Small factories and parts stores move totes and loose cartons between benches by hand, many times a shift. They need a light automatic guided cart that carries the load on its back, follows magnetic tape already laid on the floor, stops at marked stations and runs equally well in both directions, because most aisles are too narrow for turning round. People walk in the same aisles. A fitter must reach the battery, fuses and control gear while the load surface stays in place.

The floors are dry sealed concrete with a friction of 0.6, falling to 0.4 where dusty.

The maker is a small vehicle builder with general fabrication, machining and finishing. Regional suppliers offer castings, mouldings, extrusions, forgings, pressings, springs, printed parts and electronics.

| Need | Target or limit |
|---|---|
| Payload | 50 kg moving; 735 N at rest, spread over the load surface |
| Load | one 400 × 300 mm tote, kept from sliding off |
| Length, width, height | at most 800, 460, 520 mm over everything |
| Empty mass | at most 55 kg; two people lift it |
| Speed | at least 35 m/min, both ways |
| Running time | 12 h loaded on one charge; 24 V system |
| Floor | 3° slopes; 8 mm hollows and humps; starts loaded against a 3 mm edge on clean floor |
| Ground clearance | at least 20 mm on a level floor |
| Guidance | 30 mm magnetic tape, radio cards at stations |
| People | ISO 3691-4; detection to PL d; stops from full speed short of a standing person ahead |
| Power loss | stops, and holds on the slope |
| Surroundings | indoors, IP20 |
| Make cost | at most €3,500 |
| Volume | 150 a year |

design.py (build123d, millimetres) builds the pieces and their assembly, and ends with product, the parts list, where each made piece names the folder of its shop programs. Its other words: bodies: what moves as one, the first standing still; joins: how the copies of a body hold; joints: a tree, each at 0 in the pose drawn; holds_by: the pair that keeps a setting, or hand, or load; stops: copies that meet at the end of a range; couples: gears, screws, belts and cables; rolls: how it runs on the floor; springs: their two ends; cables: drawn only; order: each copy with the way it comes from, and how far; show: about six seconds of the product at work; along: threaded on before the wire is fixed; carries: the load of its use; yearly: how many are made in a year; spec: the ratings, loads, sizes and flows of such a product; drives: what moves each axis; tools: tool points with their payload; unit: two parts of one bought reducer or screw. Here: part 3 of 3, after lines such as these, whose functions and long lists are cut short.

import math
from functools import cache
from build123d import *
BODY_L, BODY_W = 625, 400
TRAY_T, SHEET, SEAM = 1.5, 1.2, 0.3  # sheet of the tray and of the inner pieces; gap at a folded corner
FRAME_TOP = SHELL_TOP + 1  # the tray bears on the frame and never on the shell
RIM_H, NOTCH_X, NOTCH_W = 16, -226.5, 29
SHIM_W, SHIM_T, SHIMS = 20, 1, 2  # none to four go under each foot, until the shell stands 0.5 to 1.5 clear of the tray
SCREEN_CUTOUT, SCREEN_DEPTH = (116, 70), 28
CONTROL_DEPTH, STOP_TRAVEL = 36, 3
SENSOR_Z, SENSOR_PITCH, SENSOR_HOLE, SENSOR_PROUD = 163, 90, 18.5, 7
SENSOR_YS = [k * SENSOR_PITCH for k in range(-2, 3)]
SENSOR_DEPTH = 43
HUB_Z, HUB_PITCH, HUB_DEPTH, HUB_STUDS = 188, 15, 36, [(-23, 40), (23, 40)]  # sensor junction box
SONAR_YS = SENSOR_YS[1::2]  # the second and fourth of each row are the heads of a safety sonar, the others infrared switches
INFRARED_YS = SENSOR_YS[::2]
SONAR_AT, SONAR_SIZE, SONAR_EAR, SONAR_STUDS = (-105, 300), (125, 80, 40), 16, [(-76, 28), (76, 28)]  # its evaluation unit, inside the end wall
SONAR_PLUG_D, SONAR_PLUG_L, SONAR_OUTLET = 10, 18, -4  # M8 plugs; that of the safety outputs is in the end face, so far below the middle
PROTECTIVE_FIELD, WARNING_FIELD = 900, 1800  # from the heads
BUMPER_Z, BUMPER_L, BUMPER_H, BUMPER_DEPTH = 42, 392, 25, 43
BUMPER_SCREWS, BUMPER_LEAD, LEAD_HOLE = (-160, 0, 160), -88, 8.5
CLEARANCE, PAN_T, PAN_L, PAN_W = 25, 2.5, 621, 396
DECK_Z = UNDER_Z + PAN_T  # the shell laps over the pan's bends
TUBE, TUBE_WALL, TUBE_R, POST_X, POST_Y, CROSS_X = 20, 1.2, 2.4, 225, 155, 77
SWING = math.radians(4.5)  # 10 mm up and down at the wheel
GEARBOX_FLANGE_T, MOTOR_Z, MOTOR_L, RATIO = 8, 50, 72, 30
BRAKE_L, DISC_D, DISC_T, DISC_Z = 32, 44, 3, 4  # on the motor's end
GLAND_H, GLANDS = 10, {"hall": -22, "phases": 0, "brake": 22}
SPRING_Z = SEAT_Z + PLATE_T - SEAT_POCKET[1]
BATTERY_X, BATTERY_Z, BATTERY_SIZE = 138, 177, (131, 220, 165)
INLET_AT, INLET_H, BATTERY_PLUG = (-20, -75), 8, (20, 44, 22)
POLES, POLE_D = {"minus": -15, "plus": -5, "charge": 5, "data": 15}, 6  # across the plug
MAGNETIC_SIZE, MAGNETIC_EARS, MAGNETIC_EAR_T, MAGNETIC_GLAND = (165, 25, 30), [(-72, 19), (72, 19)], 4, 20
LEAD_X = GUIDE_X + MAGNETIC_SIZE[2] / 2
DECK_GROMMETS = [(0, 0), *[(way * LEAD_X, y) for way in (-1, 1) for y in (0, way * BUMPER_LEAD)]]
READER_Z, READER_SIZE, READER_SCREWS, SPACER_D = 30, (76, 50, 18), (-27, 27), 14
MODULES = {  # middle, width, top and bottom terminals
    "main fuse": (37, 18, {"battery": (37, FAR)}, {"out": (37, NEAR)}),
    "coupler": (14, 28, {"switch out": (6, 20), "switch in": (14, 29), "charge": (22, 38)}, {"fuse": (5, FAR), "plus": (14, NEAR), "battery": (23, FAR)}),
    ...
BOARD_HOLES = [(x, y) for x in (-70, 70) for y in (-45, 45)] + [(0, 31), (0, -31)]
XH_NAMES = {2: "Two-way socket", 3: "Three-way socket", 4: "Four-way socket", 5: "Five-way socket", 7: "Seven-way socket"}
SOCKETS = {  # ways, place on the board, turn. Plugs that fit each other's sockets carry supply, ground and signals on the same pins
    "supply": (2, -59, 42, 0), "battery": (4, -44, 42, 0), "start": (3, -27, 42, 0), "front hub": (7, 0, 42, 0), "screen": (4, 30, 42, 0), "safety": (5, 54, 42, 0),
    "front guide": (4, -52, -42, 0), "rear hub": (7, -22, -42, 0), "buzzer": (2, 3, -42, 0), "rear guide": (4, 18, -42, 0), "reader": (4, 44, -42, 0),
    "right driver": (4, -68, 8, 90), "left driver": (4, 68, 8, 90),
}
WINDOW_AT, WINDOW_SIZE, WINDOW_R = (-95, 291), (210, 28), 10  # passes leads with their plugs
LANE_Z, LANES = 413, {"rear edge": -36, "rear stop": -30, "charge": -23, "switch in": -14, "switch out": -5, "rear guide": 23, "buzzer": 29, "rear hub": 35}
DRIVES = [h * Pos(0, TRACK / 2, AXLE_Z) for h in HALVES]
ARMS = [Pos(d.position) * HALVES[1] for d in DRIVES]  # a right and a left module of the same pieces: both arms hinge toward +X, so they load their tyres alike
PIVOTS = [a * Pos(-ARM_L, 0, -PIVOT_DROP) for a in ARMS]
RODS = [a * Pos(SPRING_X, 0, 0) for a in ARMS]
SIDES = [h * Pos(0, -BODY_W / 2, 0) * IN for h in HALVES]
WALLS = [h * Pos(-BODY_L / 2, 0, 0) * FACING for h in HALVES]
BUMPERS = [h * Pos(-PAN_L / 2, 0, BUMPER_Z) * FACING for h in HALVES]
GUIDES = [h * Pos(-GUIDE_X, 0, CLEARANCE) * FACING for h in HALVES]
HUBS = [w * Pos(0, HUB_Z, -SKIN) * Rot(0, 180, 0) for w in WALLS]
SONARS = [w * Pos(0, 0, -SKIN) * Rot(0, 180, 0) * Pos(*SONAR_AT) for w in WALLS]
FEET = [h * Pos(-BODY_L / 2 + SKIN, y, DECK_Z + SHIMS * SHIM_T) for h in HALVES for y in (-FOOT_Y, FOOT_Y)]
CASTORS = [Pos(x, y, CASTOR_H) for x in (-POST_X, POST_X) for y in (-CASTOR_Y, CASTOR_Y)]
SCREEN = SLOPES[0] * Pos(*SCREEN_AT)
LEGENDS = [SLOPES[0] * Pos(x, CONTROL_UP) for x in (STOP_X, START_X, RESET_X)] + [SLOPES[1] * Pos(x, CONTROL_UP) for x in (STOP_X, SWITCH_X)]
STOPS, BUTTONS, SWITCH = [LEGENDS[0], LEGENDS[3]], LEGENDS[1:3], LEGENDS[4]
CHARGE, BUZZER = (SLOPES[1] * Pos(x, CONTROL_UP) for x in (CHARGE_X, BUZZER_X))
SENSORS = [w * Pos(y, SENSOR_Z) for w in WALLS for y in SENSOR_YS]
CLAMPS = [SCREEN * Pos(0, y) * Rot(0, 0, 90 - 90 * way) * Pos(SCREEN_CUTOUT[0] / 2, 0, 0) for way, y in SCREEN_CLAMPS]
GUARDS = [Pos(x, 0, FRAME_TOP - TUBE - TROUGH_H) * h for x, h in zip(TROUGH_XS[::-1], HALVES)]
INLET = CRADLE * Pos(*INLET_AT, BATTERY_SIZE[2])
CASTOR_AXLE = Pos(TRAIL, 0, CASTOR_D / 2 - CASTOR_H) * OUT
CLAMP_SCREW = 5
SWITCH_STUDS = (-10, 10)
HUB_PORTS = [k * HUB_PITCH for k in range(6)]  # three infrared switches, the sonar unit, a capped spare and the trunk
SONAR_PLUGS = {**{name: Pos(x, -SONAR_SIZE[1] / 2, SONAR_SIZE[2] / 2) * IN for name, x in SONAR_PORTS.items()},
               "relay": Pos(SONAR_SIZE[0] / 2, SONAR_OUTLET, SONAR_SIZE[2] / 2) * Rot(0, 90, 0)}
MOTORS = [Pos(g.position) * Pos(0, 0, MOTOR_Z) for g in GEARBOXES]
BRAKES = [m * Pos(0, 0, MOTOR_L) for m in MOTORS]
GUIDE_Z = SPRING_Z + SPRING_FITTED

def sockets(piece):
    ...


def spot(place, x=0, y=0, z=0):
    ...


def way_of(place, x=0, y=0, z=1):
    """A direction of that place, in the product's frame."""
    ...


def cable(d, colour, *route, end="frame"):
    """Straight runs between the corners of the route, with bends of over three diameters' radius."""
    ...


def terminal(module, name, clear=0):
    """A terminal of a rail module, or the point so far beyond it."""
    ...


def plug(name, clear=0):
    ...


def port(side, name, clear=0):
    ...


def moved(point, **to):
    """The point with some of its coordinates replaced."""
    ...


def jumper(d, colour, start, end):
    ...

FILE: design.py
def into(module, name, z):
    """Up or down into a terminal, from that height."""
    return moved(terminal(module, name), z=z), terminal(module, name)


def onto(name, clear):
    """Into a socket of the board."""
    return plug(name, clear), plug(name)


def feed(d, colour, module, side, name, z, clear):
    """From a rail module down to a driver."""
    return cable(d, colour, *into(module, HANDS[side], z)[::-1], port(side, name, clear), port(side, name))


def window(x, front, back):
    """Through the plate's window, from one Y to another."""
    return [Vector(x, y, WINDOW_AT[1]) for y in (front, back)]

def motor_lead(d, side, name, clear=0, x=0):
    """Arches over the motor, free to follow the arm's swing. The right motor lies behind the plate, and its leads cross at x."""
    gland = spot(BRAKES[side], 0, GLANDS[name], BRAKE_L + GLAND_H)
    front = moved(port(side, name), y=gland.Y) if side else port(side, name, clear)
    way = [moved(front, z=WINDOW_AT[1])] if side else window(x, front.Y, gland.Y)
    return cable(d, "black", port(side, name), front, *way, moved(gland, z=WINDOW_AT[1]), gland, end=f"{HANDS[side]} arm")


def tail(place, x=0, y=0, depth=CONTROL_DEPTH, clear=16):
    """Out of the back of a control."""
    return spot(place, x, y, -depth), spot(place, x, y, -depth - clear)


def lane(name, x):
    return Vector(x, LANES[name], LANE_Z)


def trough(name, x, front=40, clear=0):
    """From x at the rear, along the trough, to the board, the safety relay or the coupler."""
    if name in SOCKETS:
        return [lane(name, x), lane(name, front), moved(plug(name, clear), z=LANE_Z), *onto(name, clear)]
    if name.startswith("rear"):
        return [lane(name, x), lane(name, front), *into("safety", name, LANE_Z)]
    return [lane(name, x), lane(name, MODULES["coupler"][2][name][0]), terminal("coupler", name)]


def sensor_lead(end, k):
    """Up from the sensor, across to the middle and into the junction box."""
    start, out = tail(SENSORS[5 * end + k], depth=SENSOR_DEPTH, clear=16)
    socket = spot(HUBS[end], 0, HUB_PORTS[(3, 1, 0, 2, 4)[k]], HUB_DEPTH)
    across = [moved(out, z=socket.Z)] if SENSOR_YS[k] else []
    return cable(3.5, "black", start, out, *across, moved(socket, x=out.X), socket)


def sonar_plug(end, name):
    return spot(SONARS[end] * SONAR_PLUGS[name], z=SONAR_PLUG_L)


def sonar_leads(end):
    """From the two heads and from a port of the junction box, each at a height of its own, up into the evaluation unit."""
    far, near = (tail(WALLS[end] * Pos(y, SENSOR_Z), depth=SENSOR_DEPTH) for y in SONAR_YS)
    hub = spot(HUBS[end], 0, HUB_PORTS[2], HUB_DEPTH)
    routes = {"near head": [*near, moved(near[1], z=HUB_Z)], "far head": [*far, moved(far[1], z=HUB_Z + HUB_PITCH)], "hub": [hub, moved(hub, x=far[1].X)]}
    leads = []
    for name, route in routes.items():
        socket, corner = sonar_plug(end, name), route[-1]
        leads.append(cable(3.5, "black", *route, moved(corner, y=socket.Y), moved(socket, z=corner.Z), socket))
    return leads


def pole(name, x):
    """From a contact of the pack, up through the plug, and forward as far as x."""
    over = spot(INLET, 0, POLES[name], BATTERY_PLUG[2] + 18)
    return spot(INLET, 0, POLES[name], -INLET_H), over, moved(over, x=x)


def up_the_post(start, x, z):
    """From a grommet in the deck, through the clips on the rear post."""
    foot = Vector(POST_X + x, -POST_Y + TUBE / 2 + 4.5, LOW_Z + x)
    return [moved(start, z=foot.Z), foot, moved(foot, z=z)]


HANDS = ("right", "left")
LOW_Z, HIGH_Z, BAY_X = 120, 406, -246  # of the leads above the deck, over the rail modules, and ahead of the plate
RISER = Vector(-BAY_X, -44, 345)  # where the rear sonar's lead climbs to the trough
SWITCH_OUT, SWITCH_IN = (tail(SWITCH, x, clear=clear) for x, clear in zip(SWITCH_STUDS, (30, 50)))
EDGE_LEADS = [(spot(b, BUMPER_LEAD, 0, -PAN_T - 3), spot(b, BUMPER_LEAD, 0, LEAD_X - PAN_L / 2)) for b in BUMPERS]
GUIDE_LEADS = [spot(g, 0, MAGNETIC_SIZE[1] + MAGNETIC_GLAND, MAGNETIC_SIZE[2] / 2) for g in GUIDES]
TRUNKS = [spot(h, 0, HUB_PORTS[-1], HUB_DEPTH) for h in HUBS]
SCREEN_TAIL, START_TAIL, RESET_TAIL = tail(SCREEN, 0, -15, SCREEN_DEPTH + 10), tail(BUTTONS[0]), tail(BUTTONS[1])
FRONT_STOP, PILOT = tail(STOPS[0], clear=28), (tail(CHARGE, 4, clear=13), tail(STOPS[1], -3.5, clear=13))
FRONT_SONAR, REAR_SONAR = (sonar_plug(end, "relay") for end in range(2))
OVER_LANES = Vector(182, (LANES["rear edge"] + LANES["rear stop"]) / 2, LANE_Z + 6)  # the rear sonar's lead runs over the other two of the stop circuit
REAR_GUIDE, REAR_EDGE = up_the_post(GUIDE_LEADS[1], -3, 318), up_the_post(EDGE_LEADS[1][1], 3, 330)


# ---------------------------------------------------------------- Product

def copies(name, count, group=0):
    """The copies of a piece that belong to one of several like groups."""
    return [f"{name}-{group * count + k + 1}" for k in range(count)]


def made(material, finish):
    return {"material": material, "finish": finish}


def bought(name, finish, grams, material=None, *threads):
    return {"bought": name, "finish": finish, "grams": grams, **({"material": material} if material else {}), **({"threads": list(threads)} if threads else {})}


def thread(male, d, pitch, z0, z1, x=0):
    return {"male": male, "d": d, "pitch": pitch, "from": [x, 0, z0], "to": [x, 0, z1]}


def put(names, way=None, travel=30):
    names = [names] if isinstance(names, str) else list(names)
    return {"put": names, **({"from": list(way), "travel": travel} if way else {})}


def led(names, *moves):
    """A way in of several straight moves, given from the piece's place outward."""
    return {"put": [names] if isinstance(names, str) else list(names), "path": [list(m) for m in moves]}


def each(names, places, way, travel=30):
    """One step for each copy, along the Z of its own place."""
    return [put(n, way_of(p, z=way), travel) for n, p in zip(names, places)]


def joined(names, hosts, how):
    """Each host takes an equal share of the copies, in turn."""
    hosts = [hosts] if isinstance(hosts, str) else hosts
    return [[n, hosts[k * len(hosts) // len(names)], how] for k, n in enumerate(names)]


BLUE, WHITE, ZINC = "#0b55a8 paint", "#f3f2ee paint", "zinc steel"
S235, DC01, DX51D, C45, ALUMINIUM = "mild steel S235", "steel DC01", "galvanised steel DX51D", "steel C45", "aluminium 6061-T6"
MADE = {
    **{n: made(S235, BLUE) for n in ("Chassis pan", "Plate hanger", "Post", "End rail", "Side rail", "Cross rail", "Tray lug")},
    **{n: made(DC01, WHITE) for n in ("Shell side", "Shell front", "Shell rear", "Shell foot", "Stop doubler", "Side cover")},
    **{n: made(S235, ZINC) for n in ("Arm cheek", "Mirrored cheek", "Arm tie", "Spring seat", "Spring bracket")},
    **{n: made(DX51D, ZINC) for n in ("Battery tray", "Foot shim", "Electrical plate", "Cable trough")},
    **{n: made(C45, "blackened steel") for n in ("Wheel shaft", "Wheel sleeve", "End washer", "Pivot pin")},
    **{n: made(ALUMINIUM, "aluminium") for n in ("Bearing cap", "Motor flange", "Pivot block", "Spring guide")},
    **{n: made("stainless steel 304", "stainless steel") for n in ("Tray", "Tray stop")},
    "Grip pocket": made("ABS", "#0c0c0c plastic"),
    "Bumper rail": made("aluminium 6063-T6", "aluminium"),
    **{n: made("aluminium 5052-H32", "aluminium") for n in ("Guide bracket", "Wheel hood")},
    "Reader spacer": made("acetal (POM)", "white plastic"),
    "Spring": made("spring steel", ZINC),
    "Buffer": made("rubber NR", "black rubber"),
    "Controller board": made("FR4", "green plastic"),
}
STANDARD = {
    "ISO4762 M6x12": ("Castor screw", "Bracket screw"), "ISO4762 M6x16": ("Pivot screw",), "ISO4762 M6x18": ("Gearbox screw",),
    "ISO4762 M4x12": ("Ear screw",), "ISO4762 M4x60": ("Reader screw",), "ISO10642 M5x16": ("End screw",),
    "ISO7380 M5x10": ("Cap screw", "Flange screw"), "ISO7380 M5x8": ("Bumper screw", "Guide screw", "Cradle screw", "Hood screw", "Plate screw", "Hanger screw"),
    "ISO7380 M5x12": ("Shell screw",),
    "ISO7045 M5x6": ("Cover screw",), "ISO7045 M4x6": ("Rail screw",), "ISO7045 M4x8": ("Driver screw",),
    "ISO7045 M4x16": ("Clamp screw",), "ISO7045 M3x6": ("Board screw",), "TAPPING 4.2x9.5": ("Trough screw",),
    "CLINCH M6": ("Deck nut", "Cradle nut"), "CLINCH M5": ("Battery nut", "Plate nut", "Hood nut", "Hanger nut", "Guide nut", "Bumper nut", "Foot nut", "Cover nut"),
    "CLINCH M4": ("Plate clinch nut",), "STANDOFF M3x10": ("Standoff",),
    "ROD M8x150": ("Guide rod",), "ISO4032 M8": ("Rod nut",), "ISO7040 M8": ("Rod lock nut",), "ISO7089 M8": ("Rod washer",), "ISO10511 M4": ("Ear nut",),
    "ISO2338 4x10": ("Dowel",), "DIN6799 9": ("Pin clip",), "BEARING 6002": ("Bearing inner ring", "Bearing outer ring"),
}
GEARMOTOR = "brushless motor 24 V 100 W 3000 rpm with Hall sensors, spring-applied brake 0.25 N m 24 V 6 W with hand release, and 80 mm hollow-shaft gearbox 30:1"
DRIVE_WHEEL, CASTOR = "polyurethane drive wheel 125 x 30, bore 15 with keyway", "swivel castor 75 mm, 60 kg"
STOP, TOUCH = "emergency stop switch 22 mm, latching, twist to release, 2 NC", "4.3 inch touch panel 24 V 3 W, RS-232"
M22 = thread(True, 22, 1, -12, 0)
BOUGHT = {
    "Gearbox case": bought(GEARMOTOR, "aluminium", 800, "aluminium"),
    "Gearbox output": bought(GEARMOTOR, "steel", 380, "steel"),
    "Motor housing": bought(GEARMOTOR, "black paint", 360, "aluminium"),
    "Motor stator": bought(GEARMOTOR, "copper", 560, "steel"),
    "Hall board": bought(GEARMOTOR, "green plastic", 8),
    "Motor rotor": bought(GEARMOTOR, "steel", 300, "steel"),
    "Motor brake": bought(GEARMOTOR, "black paint", 310, "steel"),
    "Brake disc": bought(GEARMOTOR, "steel", 20, "steel"),
    "Wheel hub": bought(DRIVE_WHEEL, "aluminium", 320, "aluminium"),
    "Tyre": bought(DRIVE_WHEEL, "#c8501e rubber", 130, "polyurethane"),
    "Castor plate": bought(CASTOR, ZINC, 120, "steel"),
    "Castor fork": bought(CASTOR, ZINC, 130, "steel"),
    "Castor wheel": bought(CASTOR, "#c8501e plastic", 100, "polyurethane"),
    "Key": bought("parallel key DIN 6885 A 5x5x25", "steel", 5, "steel"),
    "Diamond pin": bought("hardened diamond locating pin 4 x 10, shank m6, head 3.95 with 1 mm lands", "steel", 1, "steel"),
    "Pivot bush": bought("flanged sintered bronze bush 12x16x12", "bronze", 9, "sintered bronze"),
    "Safety edge": bought("safety edge 25 x 43, 8k2, clip-in foot, capped ends", "#26282c rubber", 200, "rubber EPDM"),
    "Guide sensor": bought("magnetic guide sensor 160 mm, 24 V 1 W, CAN", "black plastic", 250),
    "Card reader": bought("RFID station reader 24 V 1 W, RS-485", "black plastic", 90, None, *[thread(False, 4, 0.7, READER_SIZE[2], 5, x) for x in READER_SCREWS]),
    "Battery": bought("LiFePO4 battery pack 24 V 32 Ah with handles, BMS protection, thermistor, CAN charge gauge and fused charge port", "#23262b plastic", 7200),
    "Battery plug": bought("keyed battery plug 50 A with charge and data contacts", "#b42a22 plastic", 40),
    "Thumb screw": bought("knurled thumb screw DIN 464 M6x10", ZINC, 28, "steel", thread(True, 6, 1, 0, -10)),
    "Main fuse": bought("rail fuse holder with 20 A fuse", "#d8d8d2 plastic", 55),
    "Shell coupler": bought("rail terminal block 41 A, 4 poles, with keyed plug", "grey plastic", 70),
    "Motor driver": bought("brushless motor driver 24 V 15 A, CAN, with brake output and a hard-wired enable input that stops it", "black paint", 220, "aluminium"),
    "DIN rail": bought("mounting rail EN 60715 35 x 7.5", ZINC, 85, "steel"),
    "Minus block": bought("rail distribution block 80 A, blue", "#2a5fb4 plastic", 70),
    "Plus block": bought("rail distribution block 80 A, red", "#b42a22 plastic", 70),
    "Converter": bought("rail DC-DC converter 24 V to 24 V 30 W", "#4a4d52 plastic", 120),
    "Logic fuse": bought("rail fuse holder with 4 A fuse", "#d8d8d2 plastic", 55),
    "Contactor": bought("rail contactor 40 A DC with mirror contact, coil 24 V 2 W", "#d8d8d2 plastic", 200),
    "Safety relay": bought("rail safety relay 24 V 2 W for two stop buttons and two 8k2 edges with monitored reset and two OSSD pairs with restart after 2 s, PL d, with two instant contacts, a 0.3 s off-delay contact and keyed plug-in terminals", "#e8c012 plastic", 220),
    "End stop": bought("rail end stop", "grey plastic", 10),
    "Supply socket": bought("JST VH 2-way header with keyed, latching plug", "white plastic", 2),
    **{name: bought(f"JST XH {ways}-way header with keyed plug", "white plastic", 1) for ways, name in XH_NAMES.items()},
    "Deck grommet": bought("split rubber grommet 16 x 7 for 2.5 mm sheet", "black rubber", 2, "rubber"),
    "Window trim": bought("rubber edge trim for 1.2 mm sheet, 460 long", "black rubber", 11, "rubber"),
    "Trough guard": bought("clip-on edge guard for 1.2 mm sheet, 76 long", "black plastic", 3, "PVC"),
    "Loom clip": bought("self-adhesive cable clip", "white plastic", 1, "PA6"),
    "Touch panel": bought(TOUCH, "#8d95a3 plastic", 180),
    "Screen glass": bought(TOUCH, "#2b4468 plastic", 20, "glass"),
    "Screen clamp": bought("mounting clamp M4 for operator panels", ZINC, 5, "steel", thread(False, 4, 0.7, -14, -8, CLAMP_SCREW)),
    "Legend holder": bought("legend holder for 22 mm controls", "black plastic", 2),
    "Legend card": bought("self-adhesive legend card 24 x 10", "#f0d820 plastic", 0.3),
    "Stop switch": bought(STOP, "#e6e2dc plastic", 30, None, M22),
    "Stop mushroom": bought(STOP, "#e0202e plastic", 10),
    "Push button": bought("stainless push button 22 mm, 24 V, 1 NO", "stainless steel", 30, None, M22),
    "Main switch": bought("battery main switch 22 mm, 48 V 50 A", "#b42a22 plastic", 70, None, thread(True, 22, 1, 0, 9)),
    "Charge socket": bought("touch-proof charging socket 22 mm, 3 poles, 10 A, with pilot contact 1 NC", "black plastic", 30, None, M22),
    "Socket cap": bought("tethered rubber cap for a 22 mm socket", "black rubber", 4, "rubber"),
    "Buzzer": bought("panel buzzer 22 mm, 24 V 0.5 W", "black plastic", 20, None, M22),
    **{n: bought("panel nut M22x1", "chrome", 4, "brass", thread(False, 22, 1, 0, 3)) for n in ("Panel nut", "Switch nut")},
    "Obstacle sensor": bought("M18 diffuse infrared sensor 24 V 0.3 W, NPN normally closed, range 0.8 m", "#2a1c1c plastic", 25, None, thread(True, 18, 1, -30, SENSOR_PROUD)),
    "Sonar head": bought("M18 ultrasonic sensor head for a PL d evaluation unit, cone 34 degrees", "#2a1c1c plastic", 25, None, thread(True, 18, 1, -30, SENSOR_PROUD)),
    "Sonar unit": bought("ultrasonic safety sensor evaluation unit for two heads, 24 V 3.6 W, ISO 13849-1 category 3 PL d, response 0.1 s, with air thermometer, "
                         f"OSSD pair for a protective field of {PROTECTIVE_FIELD} mm and NPN output for a warning field of {WARNING_FIELD} mm", "#e8c012 paint", 450),
    **{n: bought("sensor nut M18x1", "black plastic", 2, "PA6", thread(False, 18, 1, 0, 5)) for n in ("Outer sensor nut", "Inner sensor nut")},
    "Sensor hub": bought("passive M8 junction box, 5 ports, with plugs", "#e8c012 plastic", 80),
    **{n: bought("weld stud ISO 13918 PT M5x10", "steel", 2, S235, thread(True, 5, 0.8, 0.8, 10)) for n in ("Pocket stud", "Hub stud", "Sonar stud")},
    "Tray stud": bought("weld stud ISO 13918 PT M5x10, stainless", "stainless steel", 2, "stainless steel 304", thread(True, 5, 0.8, 0.8, 10)),
    "Castor nut": bought("weld nut DIN 929 M6", "steel", 3, S235, thread(False, 6, 1, -0.8, 4.2)),
    **{n: bought("serrated flange nut DIN 6923 M5", ZINC, 2, "steel", thread(False, 5, 0.8, 0, 5)) for n in ("Pocket nut", "Hub nut", "Sonar nut", "Tray nut")},
}

UP, BELOW, NEAR_SIDE, FAR_SIDE = (0, 0, 1), (0, 0, -1), (0, -1, 0), (0, 1, 0)
RAIL_MODULES = ["Main fuse-1", "Shell coupler-1", "Minus block-1", "Converter-1", "Logic fuse-1", "Plus block-1", "Contactor-1", "Safety relay-1", *copies("End stop", 2)]
BOARD_SOCKETS = [c for name in ("Supply socket", *XH_NAMES.values()) for c in copies(name, len(sockets(name)))]
UNDER_NUTS = copies("Deck nut", 4) + copies("Battery nut", 4) + copies("Plate nut", 2) + copies("Hood nut", 4)
SHELL_ENDS = ["Shell front-1", "Shell rear-1"]
GEARMOTOR_PARTS = ("Gearbox case", "Gearbox output", "Motor housing", "Motor stator", "Hall board", "Motor rotor", "Motor brake", "Brake disc")
ARM_PARTS = {"Arm cheek": 1, "Mirrored cheek": 1, "Arm tie": 1, "Spring seat": 1, "Bearing outer ring": 2, "Bearing cap": 1, "Motor flange": 1, "Cap screw": 4, "Flange screw": 4,
             "Gearbox case": 1, "Motor housing": 1, "Motor stator": 1, "Hall board": 1, "Motor brake": 1, "Gearbox screw": 4, "Pivot pin": 1, "Pin clip": 1}
WHEEL_PARTS = {"Wheel hub": 1, "Tyre": 1, "Wheel shaft": 1, "Key": 2, "Wheel sleeve": 1, "Bearing inner ring": 2, "End washer": 1, "End screw": 1, "Gearbox output": 1}


def drive_steps(k):
    """One drive module: its fork is welded, faced, bored and plated; it is built on the bench, lifted in under the deck, then sprung from above."""
    n, hand = k + 1, HANDS[k]
    out, inward, along = way_of(DRIVES[k], 0, 1, 0), way_of(DRIVES[k], 0, -1, 0), way_of(DRIVES[k], 1, 0, 0)
    across = way_of(ARMS[k], 0, 1, 0)
    keys, bushes, buffers, washers, locks = (copies(name, 2, k) for name in ("Key", "Pivot bush", "Buffer", "Rod washer", "Rod lock nut"))
    nuts = copies("Rod nut", 3, k)
    bearings = list(zip(copies("Bearing inner ring", 2, k), copies("Bearing outer ring", 2, k)))
    return [
        {"group": f"{hand} shaft", "steps": [put(f"Wheel shaft-{n}"), put(keys[0], along, 10)]},
        {"group": f"{hand} cap", "steps": [put(f"Bearing cap-{n}"), put(bearings[0], inward, 15)]},
        {"group": f"{hand} flange", "steps": [put(f"Motor flange-{n}"), put(bearings[1], out, 15)]},
        {"group": f"{hand} pivot", "steps": [put(f"Pivot block-{n}"), put(bushes[0], across, 20), put(bushes[1], way_of(ARMS[k], 0, -1, 0), 20), put([f"Dowel-{n}", f"Diamond pin-{n}"], UP, 15)]},
        {"group": f"{hand} drive", "steps": [
            put(f"Arm cheek-{n}"), put([f"Arm tie-{n}", f"Spring seat-{n}"], across, 20), put(f"Mirrored cheek-{n}", across, 20),
            put([f"Wheel hub-{n}", f"Tyre-{n}"], UP, 110), put(f"@{hand} shaft", inward, 70), put(f"Wheel sleeve-{n}", out, 20),
            put(f"@{hand} cap", out, 20), put(copies("Cap screw", 4, k), out, 15), put(f"@{hand} flange", inward, 85), put(copies("Flange screw", 4, k), inward, 25),
            put(f"End washer-{n}", out, 10), put(f"End screw-{n}", out, 20), put(keys[1], along, 10),
            put([f"{name}-{n}" for name in GEARMOTOR_PARTS], inward, 70), put(copies("Gearbox screw", 4, k), inward, 90),
            put(f"@{hand} pivot", UP, 60), put(f"Pivot pin-{n}", out, 60), put(f"Pin clip-{n}", way_of(DRIVES[k], -1, 0, 0), 25)]},
        put(f"@{hand} drive", BELOW, 215), put(copies("Pivot screw", 4, k), UP, 25),
        {"group": f"{hand} strut", "steps": [
            put(f"Guide rod-{n}"), put(f"Spring guide-{n}", UP, 75), put(nuts[0], UP, 45), put(nuts[1], UP, 30),
            put(f"Spring bracket-{n}", UP, 20), put(nuts[2], UP, 20), put(locks[0], BELOW, 80), put(washers[0], BELOW, 70), put(buffers[0], BELOW, 70)]},
        put(f"Spring-{n}", UP, 75), put(f"@{hand} strut", UP, 140), put(copies("Bracket screw", 2, k), UP, 20),
        put(buffers[1], BELOW, 30), put(washers[1], BELOW, 25), put(locks[1], BELOW, 25),
        put(f"Wheel hood-{n}", UP, 140), put(copies("Hood screw", 2, k), UP, 50),
    ]


def end_steps(k):
    """Bumper and guide sensor of one end."""
    n, out, inward = k + 1, way_of(BUMPERS[k]), way_of(BUMPERS[k], z=-1)
    return [
        put(f"Bumper rail-{n}", out), put(copies("Bumper screw", 3, k), out, 20), put(f"Safety edge-{n}", out),
        {"group": f"guide {n}", "steps": [put(f"Guide bracket-{n}"), put(f"Guide sensor-{n}", out), put(copies("Ear screw", 2, k), out, 40), put(copies("Ear nut", 2, k), inward, 15)]},
        put(f"@guide {n}", BELOW, 80), put(copies("Guide screw", 2, k), BELOW, 75),
    ]


def shell_steps():
    """The shell is welded and coated, then takes its controls and sensors."""
    steps = [put("Shell side-1"), put("Shell front-1", (0, 1, 0)), put("Shell rear-1", (0, 1, 0)), put("Shell side-2", (0, 1, 0))]
    for k in range(2):
        steps += [put(f"Stop doubler-{k + 1}", way_of(STOPS[k], z=-1)), put(copies("Shell foot", 2, k), BELOW, 40), put(copies("Hub stud", 2, k), way_of(HUBS[k]), 15), put(copies("Pocket stud", 4, k), way_of(SIDES[k], z=-1), 15),
                  led(copies("Sonar stud", 2, k), way_of(SONARS[k], z=80), (0, 0, -SONAR_AT[1]))]
    steps += [*[led(copies("Foot nut", 4, k), (0, 0, 10), way_of(HUBS[k], z=40), (0, 0, -40)) for k in range(2)], *[put(copies("Cover nut", 8, k), way_of(SIDES[k], z=-1), 10) for k in range(2)]]
    for k in range(2):
        inward, out = way_of(HUBS[k]), way_of(WALLS[k])
        steps += [put(f"Sensor hub-{k + 1}", inward, 20), put(copies("Hub nut", 2, k), inward, 15), put(copies("Obstacle sensor", 3, k) + copies("Sonar head", 2, k), out, 50),
                  led(copies("Inner sensor nut", 5, k), way_of(HUBS[k], z=60), (0, 0, -100)), put(copies("Outer sensor nut", 5, k), out, 15),
                  led(f"Sonar unit-{k + 1}", way_of(SONARS[k], z=80), (0, 0, -SONAR_AT[1])), put(copies("Sonar nut", 2, k), inward, 45)]
    for k in range(2):
        steps += [led(copies("Grip pocket", 2, k), way_of(SIDES[k], z=-90), (0, 0, -70)), put(copies("Pocket nut", 4, k), way_of(SIDES[k], z=-1), 15)]
    steps += [put(["Touch panel-1", "Screen glass-1"], way_of(SCREEN), 45)]
    steps += [led(name, way_of(place, 5, 0, 0), way_of(place, z=-60), (50, 0, 0), (0, -60, 0), (0, 0, 130)) for name, place in zip(copies("Screen clamp", 4), CLAMPS)]
    steps += [led(copies("Clamp screw", 4), way_of(SCREEN, z=-60), (50, 0, 0), (0, -60, 0), (0, 0, 140)), led("Main switch-1", way_of(SWITCH, z=-130), (0, 0, 160))]
    steps += each(copies("Legend holder", 5), LEGENDS, 1) + each(copies("Legend card", 5), LEGENDS, 1, 10)
    steps += [put([f"Stop switch-{k + 1}", f"Stop mushroom-{k + 1}"], way_of(STOPS[k]), 45) for k in range(2)]
    steps += each([*copies("Push button", 2), "Charge socket-1", "Buzzer-1", "Switch nut-1"], [*BUTTONS, CHARGE, BUZZER, SWITCH], 1, 45)
    return steps + each(copies("Panel nut", 6), [*LEGENDS[:4], CHARGE, BUZZER], -1, 40) + [put("Socket cap-1", way_of(CHARGE), 15)]


product = {
    "name": "Two-way 50 kg top-carrying AGV",
    "yearly": 150,
    "pieces": {
        **{name: {"folder": name.lower().replace(" ", "_"), **piece} for name, piece in MADE.items()},
        **{name: {"bought": size} for size, names in STANDARD.items() for name in names},
        **BOUGHT,
    },
    "bodies": {
        "frame": ["Chassis pan-1"],
        **{f"{hand} arm": [c for name, count in ARM_PARTS.items() for c in copies(name, count, k)] for k, hand in enumerate(HANDS)},
        **{f"{hand} wheel": [c for name, count in WHEEL_PARTS.items() for c in copies(name, count, k)] for k, hand in enumerate(HANDS)},
        **{f"{hand} rotor": [f"Motor rotor-{k + 1}", f"Brake disc-{k + 1}"] for k, hand in enumerate(HANDS)},
        **{f"castor fork {n}": [f"Castor fork-{n}"] for n in range(1, 5)},
        **{f"castor wheel {n}": [f"Castor wheel-{n}"] for n in range(1, 5)},
        **{f"mushroom {n}": [f"Stop mushroom-{n}"] for n in (1, 2)},
    },
    "joins": [
        # Chassis, frame and swing arms are MIG welded; the shell is TIG welded and ground flush, its feet and doublers spot welded, like the tray's stops; studs by capacitor discharge.
        # The folded corners of the pan and of the tray are welded too; a piece has no join with itself
        # Screws and plain nuts in the drive modules, castors and shell feet are set with medium thread locker, which has no join here
        *joined(copies("Castor nut", 16) + copies("Post", 4), "Chassis pan-1", "weld"),
        *joined(copies("Post", 4), copies("End rail", 2), "weld"),
        *[[rail, side, "weld"] for rail in copies("End rail", 2) + copies("Cross rail", 2) for side in copies("Side rail", 2)],
        *[[f"{web}-{n}", f"{cheek}-{n}", "weld"] for n in (1, 2) for web in ("Arm tie", "Spring seat") for cheek in ("Arm cheek", "Mirrored cheek")],
        *[[end, side, "weld"] for end in SHELL_ENDS for side in copies("Shell side", 2)],
        *joined(copies("Shell foot", 4), SHELL_ENDS, "weld"), *joined(copies("Stop doubler", 2), SHELL_ENDS, "weld"), *joined(copies("Hub stud", 4), SHELL_ENDS, "weld"),
        *joined(copies("Pocket stud", 8), copies("Shell side", 2), "weld"), *joined(copies("Plate hanger", 2), ["End rail-1", "Cross rail-1"], "weld"),
        *joined(copies("Tray stud", 4) + copies("Tray stop", 2), "Tray-1", "weld"), *joined(copies("Sonar stud", 4), SHELL_ENDS, "weld"),
        *joined(copies("Tray lug", 4), copies("Side rail", 2), "weld"), *joined(copies("Tray lug", 4), 2 * copies("Cross rail", 2), "weld"),
        *joined(UNDER_NUTS + copies("Guide nut", 4) + copies("Bumper nut", 6), "Chassis pan-1", "press"),
        *joined(copies("Foot nut", 8), copies("Shell foot", 4), "press"), *joined(copies("Cover nut", 16), copies("Shell side", 2), "press"),
        *joined(copies("Cradle nut", 2), "Battery tray-1", "press"), *joined(copies("Hanger nut", 2), copies("Plate hanger", 2), "press"),
        ["Battery plug-1", "Battery-1", "snap"], ["Socket cap-1", "Charge socket-1", "press"],
        *joined(copies("Plate clinch nut", 6) + copies("Standoff", len(BOARD_HOLES)), "Electrical plate-1", "press"),
        # Bushes are s7 in H7 and inner rings sit on k6; both are drawn at the nominal size
        *joined(copies("Pivot bush", 4), copies("Pivot block", 2), "press"), *[join for pin in ("Dowel", "Diamond pin") for join in joined(copies(pin, 2), copies("Pivot block", 2), "press")],
        *joined(copies("Bearing inner ring", 4), copies("Wheel shaft", 2), "press"),
        *joined(copies("Deck grommet", len(DECK_GROMMETS)), "Chassis pan-1", "snap"), ["Window trim-1", "Electrical plate-1", "snap"], *joined(copies("Trough guard", 2), "Cable trough-1", "clamp"),
        *joined(copies("Safety edge", 2), copies("Bumper rail", 2), "snap"), *joined(RAIL_MODULES, "DIN rail-1", "snap"),
        *joined(BOARD_SOCKETS, "Controller board-1", "solder"),
        *joined(copies("Legend card", 5), copies("Legend holder", 5), "glue"), ["Screen glass-1", "Touch panel-1", "glue"],
        *joined(copies("Buffer", 4), copies("Guide rod", 2), "press"),
        *joined(copies("Loom clip", 4), ["Post-3", "Chassis pan-1"], "glue"),
    ],
    "joints": [
        *[{"name": f"{hand} suspension", "type": "hinge", "on": "frame", "moves": f"{hand} arm", "at": list(PIVOTS[k].position), "axis": way_of(PIVOTS[k], 0, -1, 0),
           "range": [round(way * math.degrees(SWING), 2) for way in (-1, 1)]} for k, hand in enumerate(HANDS)],  # the wheel rises over a bump and drops into a hollow
        *[{"name": f"{hand} wheel", "type": "hinge", "on": f"{hand} arm", "moves": f"{hand} wheel", "at": list(DRIVES[k].position), "axis": [0, 1, 0]} for k, hand in enumerate(HANDS)],
        *[{"name": f"{hand} rotor", "type": "hinge", "on": f"{hand} arm", "moves": f"{hand} rotor", "at": list(MOTORS[k].position), "axis": [0, 0, 1]} for k, hand in enumerate(HANDS)],
        *[{"name": f"swivel {n}", "type": "hinge", "on": "frame", "moves": f"castor fork {n}", "at": list(c.position), "axis": [0, 0, 1]} for n, c in enumerate(CASTORS, 1)],
        *[{"name": f"castor {n}", "type": "hinge", "on": f"castor fork {n}", "moves": f"castor wheel {n}", "at": list((c * CASTOR_AXLE).position), "axis": [0, 1, 0]} for n, c in enumerate(CASTORS, 1)],
        *[{"name": f"stop {n}", "type": "slide", "on": "frame", "moves": f"mushroom {n}", "at": list(p.position), "axis": way_of(p, z=-1), "range": [0, STOP_TRAVEL],
           "holds_by": [f"Stop mushroom-{n}", f"Stop switch-{n}"]} for n, p in enumerate(STOPS, 1)],
    ],
    "stops": [
        *[{"joint": f"{hand} suspension", "at": round(way * math.degrees(SWING), 2), "between": [f"Spring seat-{k + 1}", buffer]}
          for k, hand in enumerate(HANDS) for way, buffer in zip((1, -1), copies("Buffer", 2, k))],
        *[{"joint": f"stop {n}", "at": at, "between": [f"Stop mushroom-{n}", f"Stop switch-{n}"]} for n in (1, 2) for at in (0, STOP_TRAVEL)],
    ],
    "couples": [{"follows": f"{hand} rotor", "drive": f"{hand} wheel", "ratio": (RATIO, -RATIO)[k], "between": [f"Motor rotor-{k + 1}", f"Gearbox output-{k + 1}"], "unit": True} for k, hand in enumerate(HANDS)],
    "springs": [{"copy": f"Spring-{k + 1}", "from": [f"{hand} arm", list(spot(RODS[k], z=SPRING_Z))], "to": ["frame", list(spot(RODS[k], z=GUIDE_Z))]} for k, hand in enumerate(HANDS)],
    # 0.32 N m x 30 x 75 % = 7.2 N m at 100 rpm, which is 39 m/min. Without power each brake holds 0.25 N m x 30 = 7.5 N m; 3 degrees of slope ask 1.5 loaded.
    "drives": [{"joint": f"{hand} wheel", "by": [f"Motor housing-{k + 1}", f"Motor rotor-{k + 1}"], "rated": 7.2, "peak": 14, "speed": 600, "brake": True} for k, hand in enumerate(HANDS)],
    "rolls": {"along": [-1, 0, 0], "wheels": [*[[f"{hand} wheel", f"Tyre-{k + 1}"] for k, hand in enumerate(HANDS)], *[[f"castor {n}", f"Castor wheel-{n}"] for n in range(1, 5)]]},
    "tools": [{"on": "Tray-1", "at": [0, 0, FRAME_TOP + TRAY_T], "payload_kg": 50}],
    "carries": [{"on": ["Tray-1"], "newtons": 490}],
    # Rails
    #   24 V battery, 20 A: pack > plug > main fuse > coupler > main switch > coupler > plus block; returns meet at the minus block (4 mm2).
    #   24 V drive, 6 A a motor, 12 A peak, 0.25 A a brake: plus block > contactor > each driver (2.5 mm2).
    #   24 V logic, 1.25 A: plus block > 4 A fuse > converter > board, which feeds all below and makes its own 5 V and 3.3 V.
    #   29.2 V charge, 5 A: charging socket > coupler > plug > the pack's fused charge port.
    # Loads and inputs
    #   Motors: three phases, a Hall lead and a brake lead from each driver; the drivers hang on the board's CAN bus. A driver lifts its brake
    #   only while it is fed and enabled, and then holds it at half voltage.
    #   Guide sensors and the pack's charge gauge: CAN. Card reader: RS-485, with a surge array at its socket. Touch panel: RS-232.
    #   Obstacle sensors: a lead each to the junction box of their end, then one trunk to the opto inputs. They conduct while the way is clear, so a
    #   broken lead reads as an obstacle. They watch the middle and the corners, and are no part of the stop circuit.
    #   Sonar units: a lead to each head, and one to the junction box for 24 V, 0.15 A and the warning output, on which the board slows the cart to 0.15 m/s.
    #   Start button: an opto input. Buzzer: a transistor output.
    # Stop circuit, which no program takes part in
    #   Stop buttons and safety edges: a lead each to the safety relay. The charging socket's pilot contact is in series with the rear button.
    #   Sonar units: a lead each with both safety outputs (OSSD) to the safety relay. Both protective fields are always on, and long enough for top speed;
    #   the relay closes again by itself 2 s after they are clear.
    #   The relay's instant contacts lie in the enable lead of each driver: they drop the brakes and stop the loaded cart in 0.5 s. After 0.3 s its
    #   delayed contact drops the contactor, and with it the supply of drivers and brakes, and the brakes finish the stop. The board only reads the relay's state.
    #   The reset button goes straight to the relay, through the contactor's mirror contact, so a welded contactor bars a restart.
    # Every lead of the shell ends in a keyed plug, on the board, the relay or the coupler.
    # On the board, the supply, the start button, the buzzer and the safety relay each have a plug that fits no other socket.
    # A lead of several cores is drawn as one, and the ties that hold leads to trim, posts and trough are left out
    "cables": [
        cable(5, "red", *pole("plus", 78), Vector(37, -64, HIGH_Z), *into("main fuse", "battery", HIGH_Z)),
        cable(5, "blue", *pole("minus", 70), Vector(30, -90, HIGH_Z), Vector(-90, -90, HIGH_Z), *into("minus", "battery", HIGH_Z)),
        cable(4.5, "black", *pole("charge", 62), Vector(62, -55, 283), *into("coupler", "battery", 283)),
        cable(3.5, "grey", *pole("data", 85), moved(pole("data", 85)[-1], y=plug("battery", 40).Y), moved(plug("battery", 40), z=pole("data", 85)[-1].Z), *onto("battery", 40)),
        jumper(5, "red", ("main fuse", "out"), ("coupler", "fuse")),
        cable(5, "red", *SWITCH_IN, Vector(200, LANES["switch in"], 358), *trough("switch in", 152)),
        cable(5, "red", *SWITCH_OUT, Vector(205, LANES["switch out"], 382), *trough("switch out", 168)),
        jumper(5, "red", ("coupler", "plus"), ("plus", "coupler")),
        cable(4.5, "black", *tail(CHARGE, -2.5, clear=34), *trough("charge", 170)),
        cable(3, "yellow", *PILOT[0], *PILOT[1][::-1]),
        jumper(4.5, "red", ("plus", "drive"), ("contactor", "in")),
        jumper(3, "red", ("plus", "logic"), ("fuse", "in")),
        jumper(3, "red", ("fuse", "out"), ("converter", "plus")),
        jumper(3, "blue", ("minus", "logic"), ("converter", "minus")),
        jumper(4.5, "grey", ("safety", "coil"), ("contactor", "coil")),
        feed(4, "red", "contactor", 0, "plus", 290, 42), feed(4, "red", "contactor", 1, "plus", 290, 46),
        feed(4, "blue", "minus", 0, "minus", 294, 22), feed(4, "blue", "minus", 1, "minus", 290, 50),
        feed(3, "yellow", "safety", 0, "enable", 294, 34), feed(3, "yellow", "safety", 1, "enable", 286, 18),
        *[cable(4, "grey", *into(*start, WINDOW_AT[1])[::-1], moved(terminal(*start), y=plug(name, 16).Y, z=WINDOW_AT[1]), *onto(name, 16))
          for start, name in ((("converter", "out"), "supply"), (("safety", "board"), "safety"))],
        *[cable(4, "grey", port(k, "bus"), port(k, "bus", front), *window(x, port(k, "bus", front).Y, plug(f"{hand} driver", back).Y), *onto(f"{hand} driver", back))
          for (k, hand), (front, x, back) in zip(enumerate(HANDS), ((16, -85, 16), (16, -185, 22)))],
        motor_lead(6.5, 0, "phases", 36, -50), motor_lead(4.5, 0, "hall", 28, -32), motor_lead(3.5, 0, "brake", 20, -64),
        motor_lead(6.5, 1, "phases"), motor_lead(4.5, 1, "hall"), motor_lead(3.5, 1, "brake"),
        *[sensor_lead(end, SENSOR_YS.index(y)) for end in range(2) for y in INFRARED_YS],
        *sonar_leads(0), *sonar_leads(1),
        cable(4, "yellow", FRONT_SONAR, moved(FRONT_SONAR, y=terminal("safety", "front sonar").Y), *into("safety", "front sonar", FRONT_SONAR.Z)),
        cable(4, "yellow", REAR_SONAR, moved(REAR_SONAR, y=RISER.Y), moved(RISER, z=REAR_SONAR.Z), RISER, moved(OVER_LANES, y=RISER.Y),
              *[moved(OVER_LANES, x=x) for x in (BATTERY_X, -CROSS_X)], *into("safety", "rear sonar", OVER_LANES.Z)),
        cable(5, "grey", TRUNKS[0], moved(TRUNKS[0], x=-256), moved(plug("front hub", 40), x=-256), *onto("front hub", 40)),
        cable(4.5, "grey", *SCREEN_TAIL, moved(SCREEN_TAIL[1], z=325), moved(plug("screen", 28), z=325), *onto("screen", 28)),
        cable(4, "grey", *START_TAIL, moved(START_TAIL[1], z=312), moved(plug("start", 16), x=START_TAIL[1].X, z=312), moved(plug("start", 16), z=312), *onto("start", 16)),
        cable(4, "yellow", *RESET_TAIL, moved(RESET_TAIL[1], y=-115), Vector(-215, -50, HIGH_Z), *into("safety", "reset", HIGH_Z)),
        cable(4, "yellow", *FRONT_STOP, moved(FRONT_STOP[1], z=HIGH_Z), *into("safety", "front stop", HIGH_Z)),
        cable(4, "yellow", *EDGE_LEADS[0], moved(EDGE_LEADS[0][1], z=LOW_Z + 15), *[moved(terminal("safety", "front edge"), x=BAY_X, z=z) for z in (LOW_Z + 15, 296)], *into("safety", "front edge", 296)),
        cable(5, "black", GUIDE_LEADS[0], moved(GUIDE_LEADS[0], z=LOW_Z), moved(plug("front guide", 30), x=BAY_X, z=LOW_Z), moved(plug("front guide", 30), z=LOW_Z), *onto("front guide", 30)),
        cable(4, "black", (0, 0, READER_Z + READER_SIZE[2] + 14), (0, 0, LOW_Z), (-26, 0, LOW_Z), (-52, 0, DECK_Z + 4.5), (-135, 0, DECK_Z + 4.5),
              moved(plug("reader", 16), z=DECK_Z + 4.5), *onto("reader", 16)),
        cable(5, "grey", TRUNKS[1], moved(TRUNKS[1], x=238), moved(lane("rear hub", 238), z=320), *trough("rear hub", 238, clear=52)),
        cable(3.5, "grey", *tail(BUZZER), Vector(240, -100, LANE_Z), Vector(205, -60, LANE_Z + 6), *trough("buzzer", 205, clear=52)),
        cable(4, "yellow", *tail(STOPS[1], 2.5, clear=26), *trough("rear stop", 190, -110)),
        cable(5, "black", GUIDE_LEADS[1], *REAR_GUIDE, moved(REAR_GUIDE[-1], y=LANES["rear guide"]), lane("rear guide", REAR_GUIDE[-1].X) - (0, 0, 18), *trough("rear guide", 170, clear=52)),
        cable(4, "yellow", *EDGE_LEADS[1], *REAR_EDGE, moved(REAR_EDGE[-1], y=LANES["rear edge"]), *trough("rear edge", 170, -140)),
    ],

    "order": [
        put("Chassis pan-1"),
        put(copies("Castor nut", 16), UP, 10),
        put(copies("Post", 4), UP), put(copies("End rail", 2), UP), put(copies("Side rail", 2), UP), put(copies("Cross rail", 2), UP), put(copies("Tray lug", 4), UP), put(copies("Plate hanger", 2), BELOW),
        put(UNDER_NUTS, BELOW, 10), put(copies("Guide nut", 4), UP, 10), put(copies("Hanger nut", 2), FAR_SIDE, 10),
        *[put(copies("Bumper nut", 3, k), way_of(BUMPERS[k], z=-1), 10) for k in range(2)],
        put(copies("Deck grommet", len(DECK_GROMMETS)), UP, 10),
        *drive_steps(0), *drive_steps(1),
        *[put([f"Castor plate-{n}", f"Castor fork-{n}", f"Castor wheel-{n}"], BELOW, 75) for n in range(1, 5)], put(copies("Castor screw", 16), BELOW, 100),
        *end_steps(0), *end_steps(1),
        put(copies("Reader spacer", 2), BELOW, 75), put("Card reader-1", BELOW, 45), put(copies("Reader screw", 2), UP, 65),
        put("Cable trough-1", BELOW), put(copies("Trough screw", 2), BELOW), *[put(f"Trough guard-{k + 1}", way_of(g, 1, 0, 0), 15) for k, g in enumerate(GUARDS)],
        {"group": "board", "steps": [put("Controller board-1"), put(BOARD_SOCKETS, FAR_SIDE, 10)]},
        {"group": "electrics", "steps": [
            put("Electrical plate-1"), put(copies("Plate clinch nut", 6), FAR_SIDE, 15), put(copies("Standoff", len(BOARD_HOLES)), NEAR_SIDE, 15), put("Window trim-1", NEAR_SIDE, 10),
            put("DIN rail-1", NEAR_SIDE), put(copies("Rail screw", 2), NEAR_SIDE), *[put(name, NEAR_SIDE) for name in RAIL_MODULES],
            put(copies("Motor driver", 2), NEAR_SIDE), put(copies("Driver screw", 4), NEAR_SIDE), put("@board", FAR_SIDE), put(copies("Board screw", len(BOARD_HOLES)), FAR_SIDE)]},
        led("@electrics", (0, 0, 6), (0, -24, 0), (-400, 0, 0)), led(copies("Plate screw", 2), (0, 0, 25), (0, -28, 0), (-400, 0, 0)), put(copies("Hanger screw", 2), NEAR_SIDE),
        put(copies("Loom clip", 2), FAR_SIDE, 10), led(copies("Loom clip", 2, 1), (0, 0, 15), (0, -25, 0), (-280, 0, 0)),
        {"group": "slide", "steps": [put("Battery tray-1"), put(copies("Cradle nut", 2), BELOW, 10)]}, led("@slide", (0, 0, 50), (0, -330, 0)), put(copies("Cradle screw", 4), UP, 100),
        *[put(copies("Foot shim", len(FEET), k), UP, 10) for k in range(SHIMS)],
        {"group": "shell", "steps": shell_steps()}, put("@shell", UP, 380), put(copies("Shell screw", 8), BELOW, 75),
        {"group": "tray", "steps": [put("Tray-1"), put(copies("Tray stop", 2), UP), put(copies("Tray stud", 4), BELOW)]}, put("@tray", UP, 40), *[led(copies("Tray nut", 2, k), (0, 0, -80), way_of(SIDES[k], z=90)) for k in range(2)],
        # The pack slides in, and comes out again, through the near side opening, without a tool.
        put("Battery-1", NEAR_SIDE, 370), led(copies("Thumb screw", 2), (0, 0, 15), (0, -110, 0)), led("Battery plug-1", (0, 0, 12), (0, -160, 0)),
        *[step for k in range(2) for step in (put(f"Side cover-{k + 1}", way_of(SIDES[k])), put(copies("Cover screw", 8, k), way_of(SIDES[k]), 15))],
    ],
    "show": [
        {"move": {"roll": 600}, "seconds": 2},
        {"move": {"right suspension": 4, "left suspension": 4}, "seconds": 0.4},
        {"move": {"right suspension": 0, "left suspension": 0}, "seconds": 0.4},
        {"move": {f"swivel {n}": 180 for n in range(1, 5)}, "seconds": 0.8},
        {"move": {"roll": 0}, "seconds": 2},
        {"move": {"stop 1": STOP_TRAVEL}, "seconds": 0.4},
    ],
    "spec": {
        "grams": 40000,
        "size": [PAN_L + 2 * BUMPER_DEPTH, BODY_W, FRAME_TOP + RIM_H],
        "volts": 24, "watts": 60, "run_hours": 12, "ip": 20,  # running loaded without a halt: 25 W of electronics, 32 W to drive, 3 W of brakes; 88 % of the pack's 819 Wh
        "loads": [{"on": "Tray-1", "newtons": 735, "way": [0, 0, -1]}],
    },
}
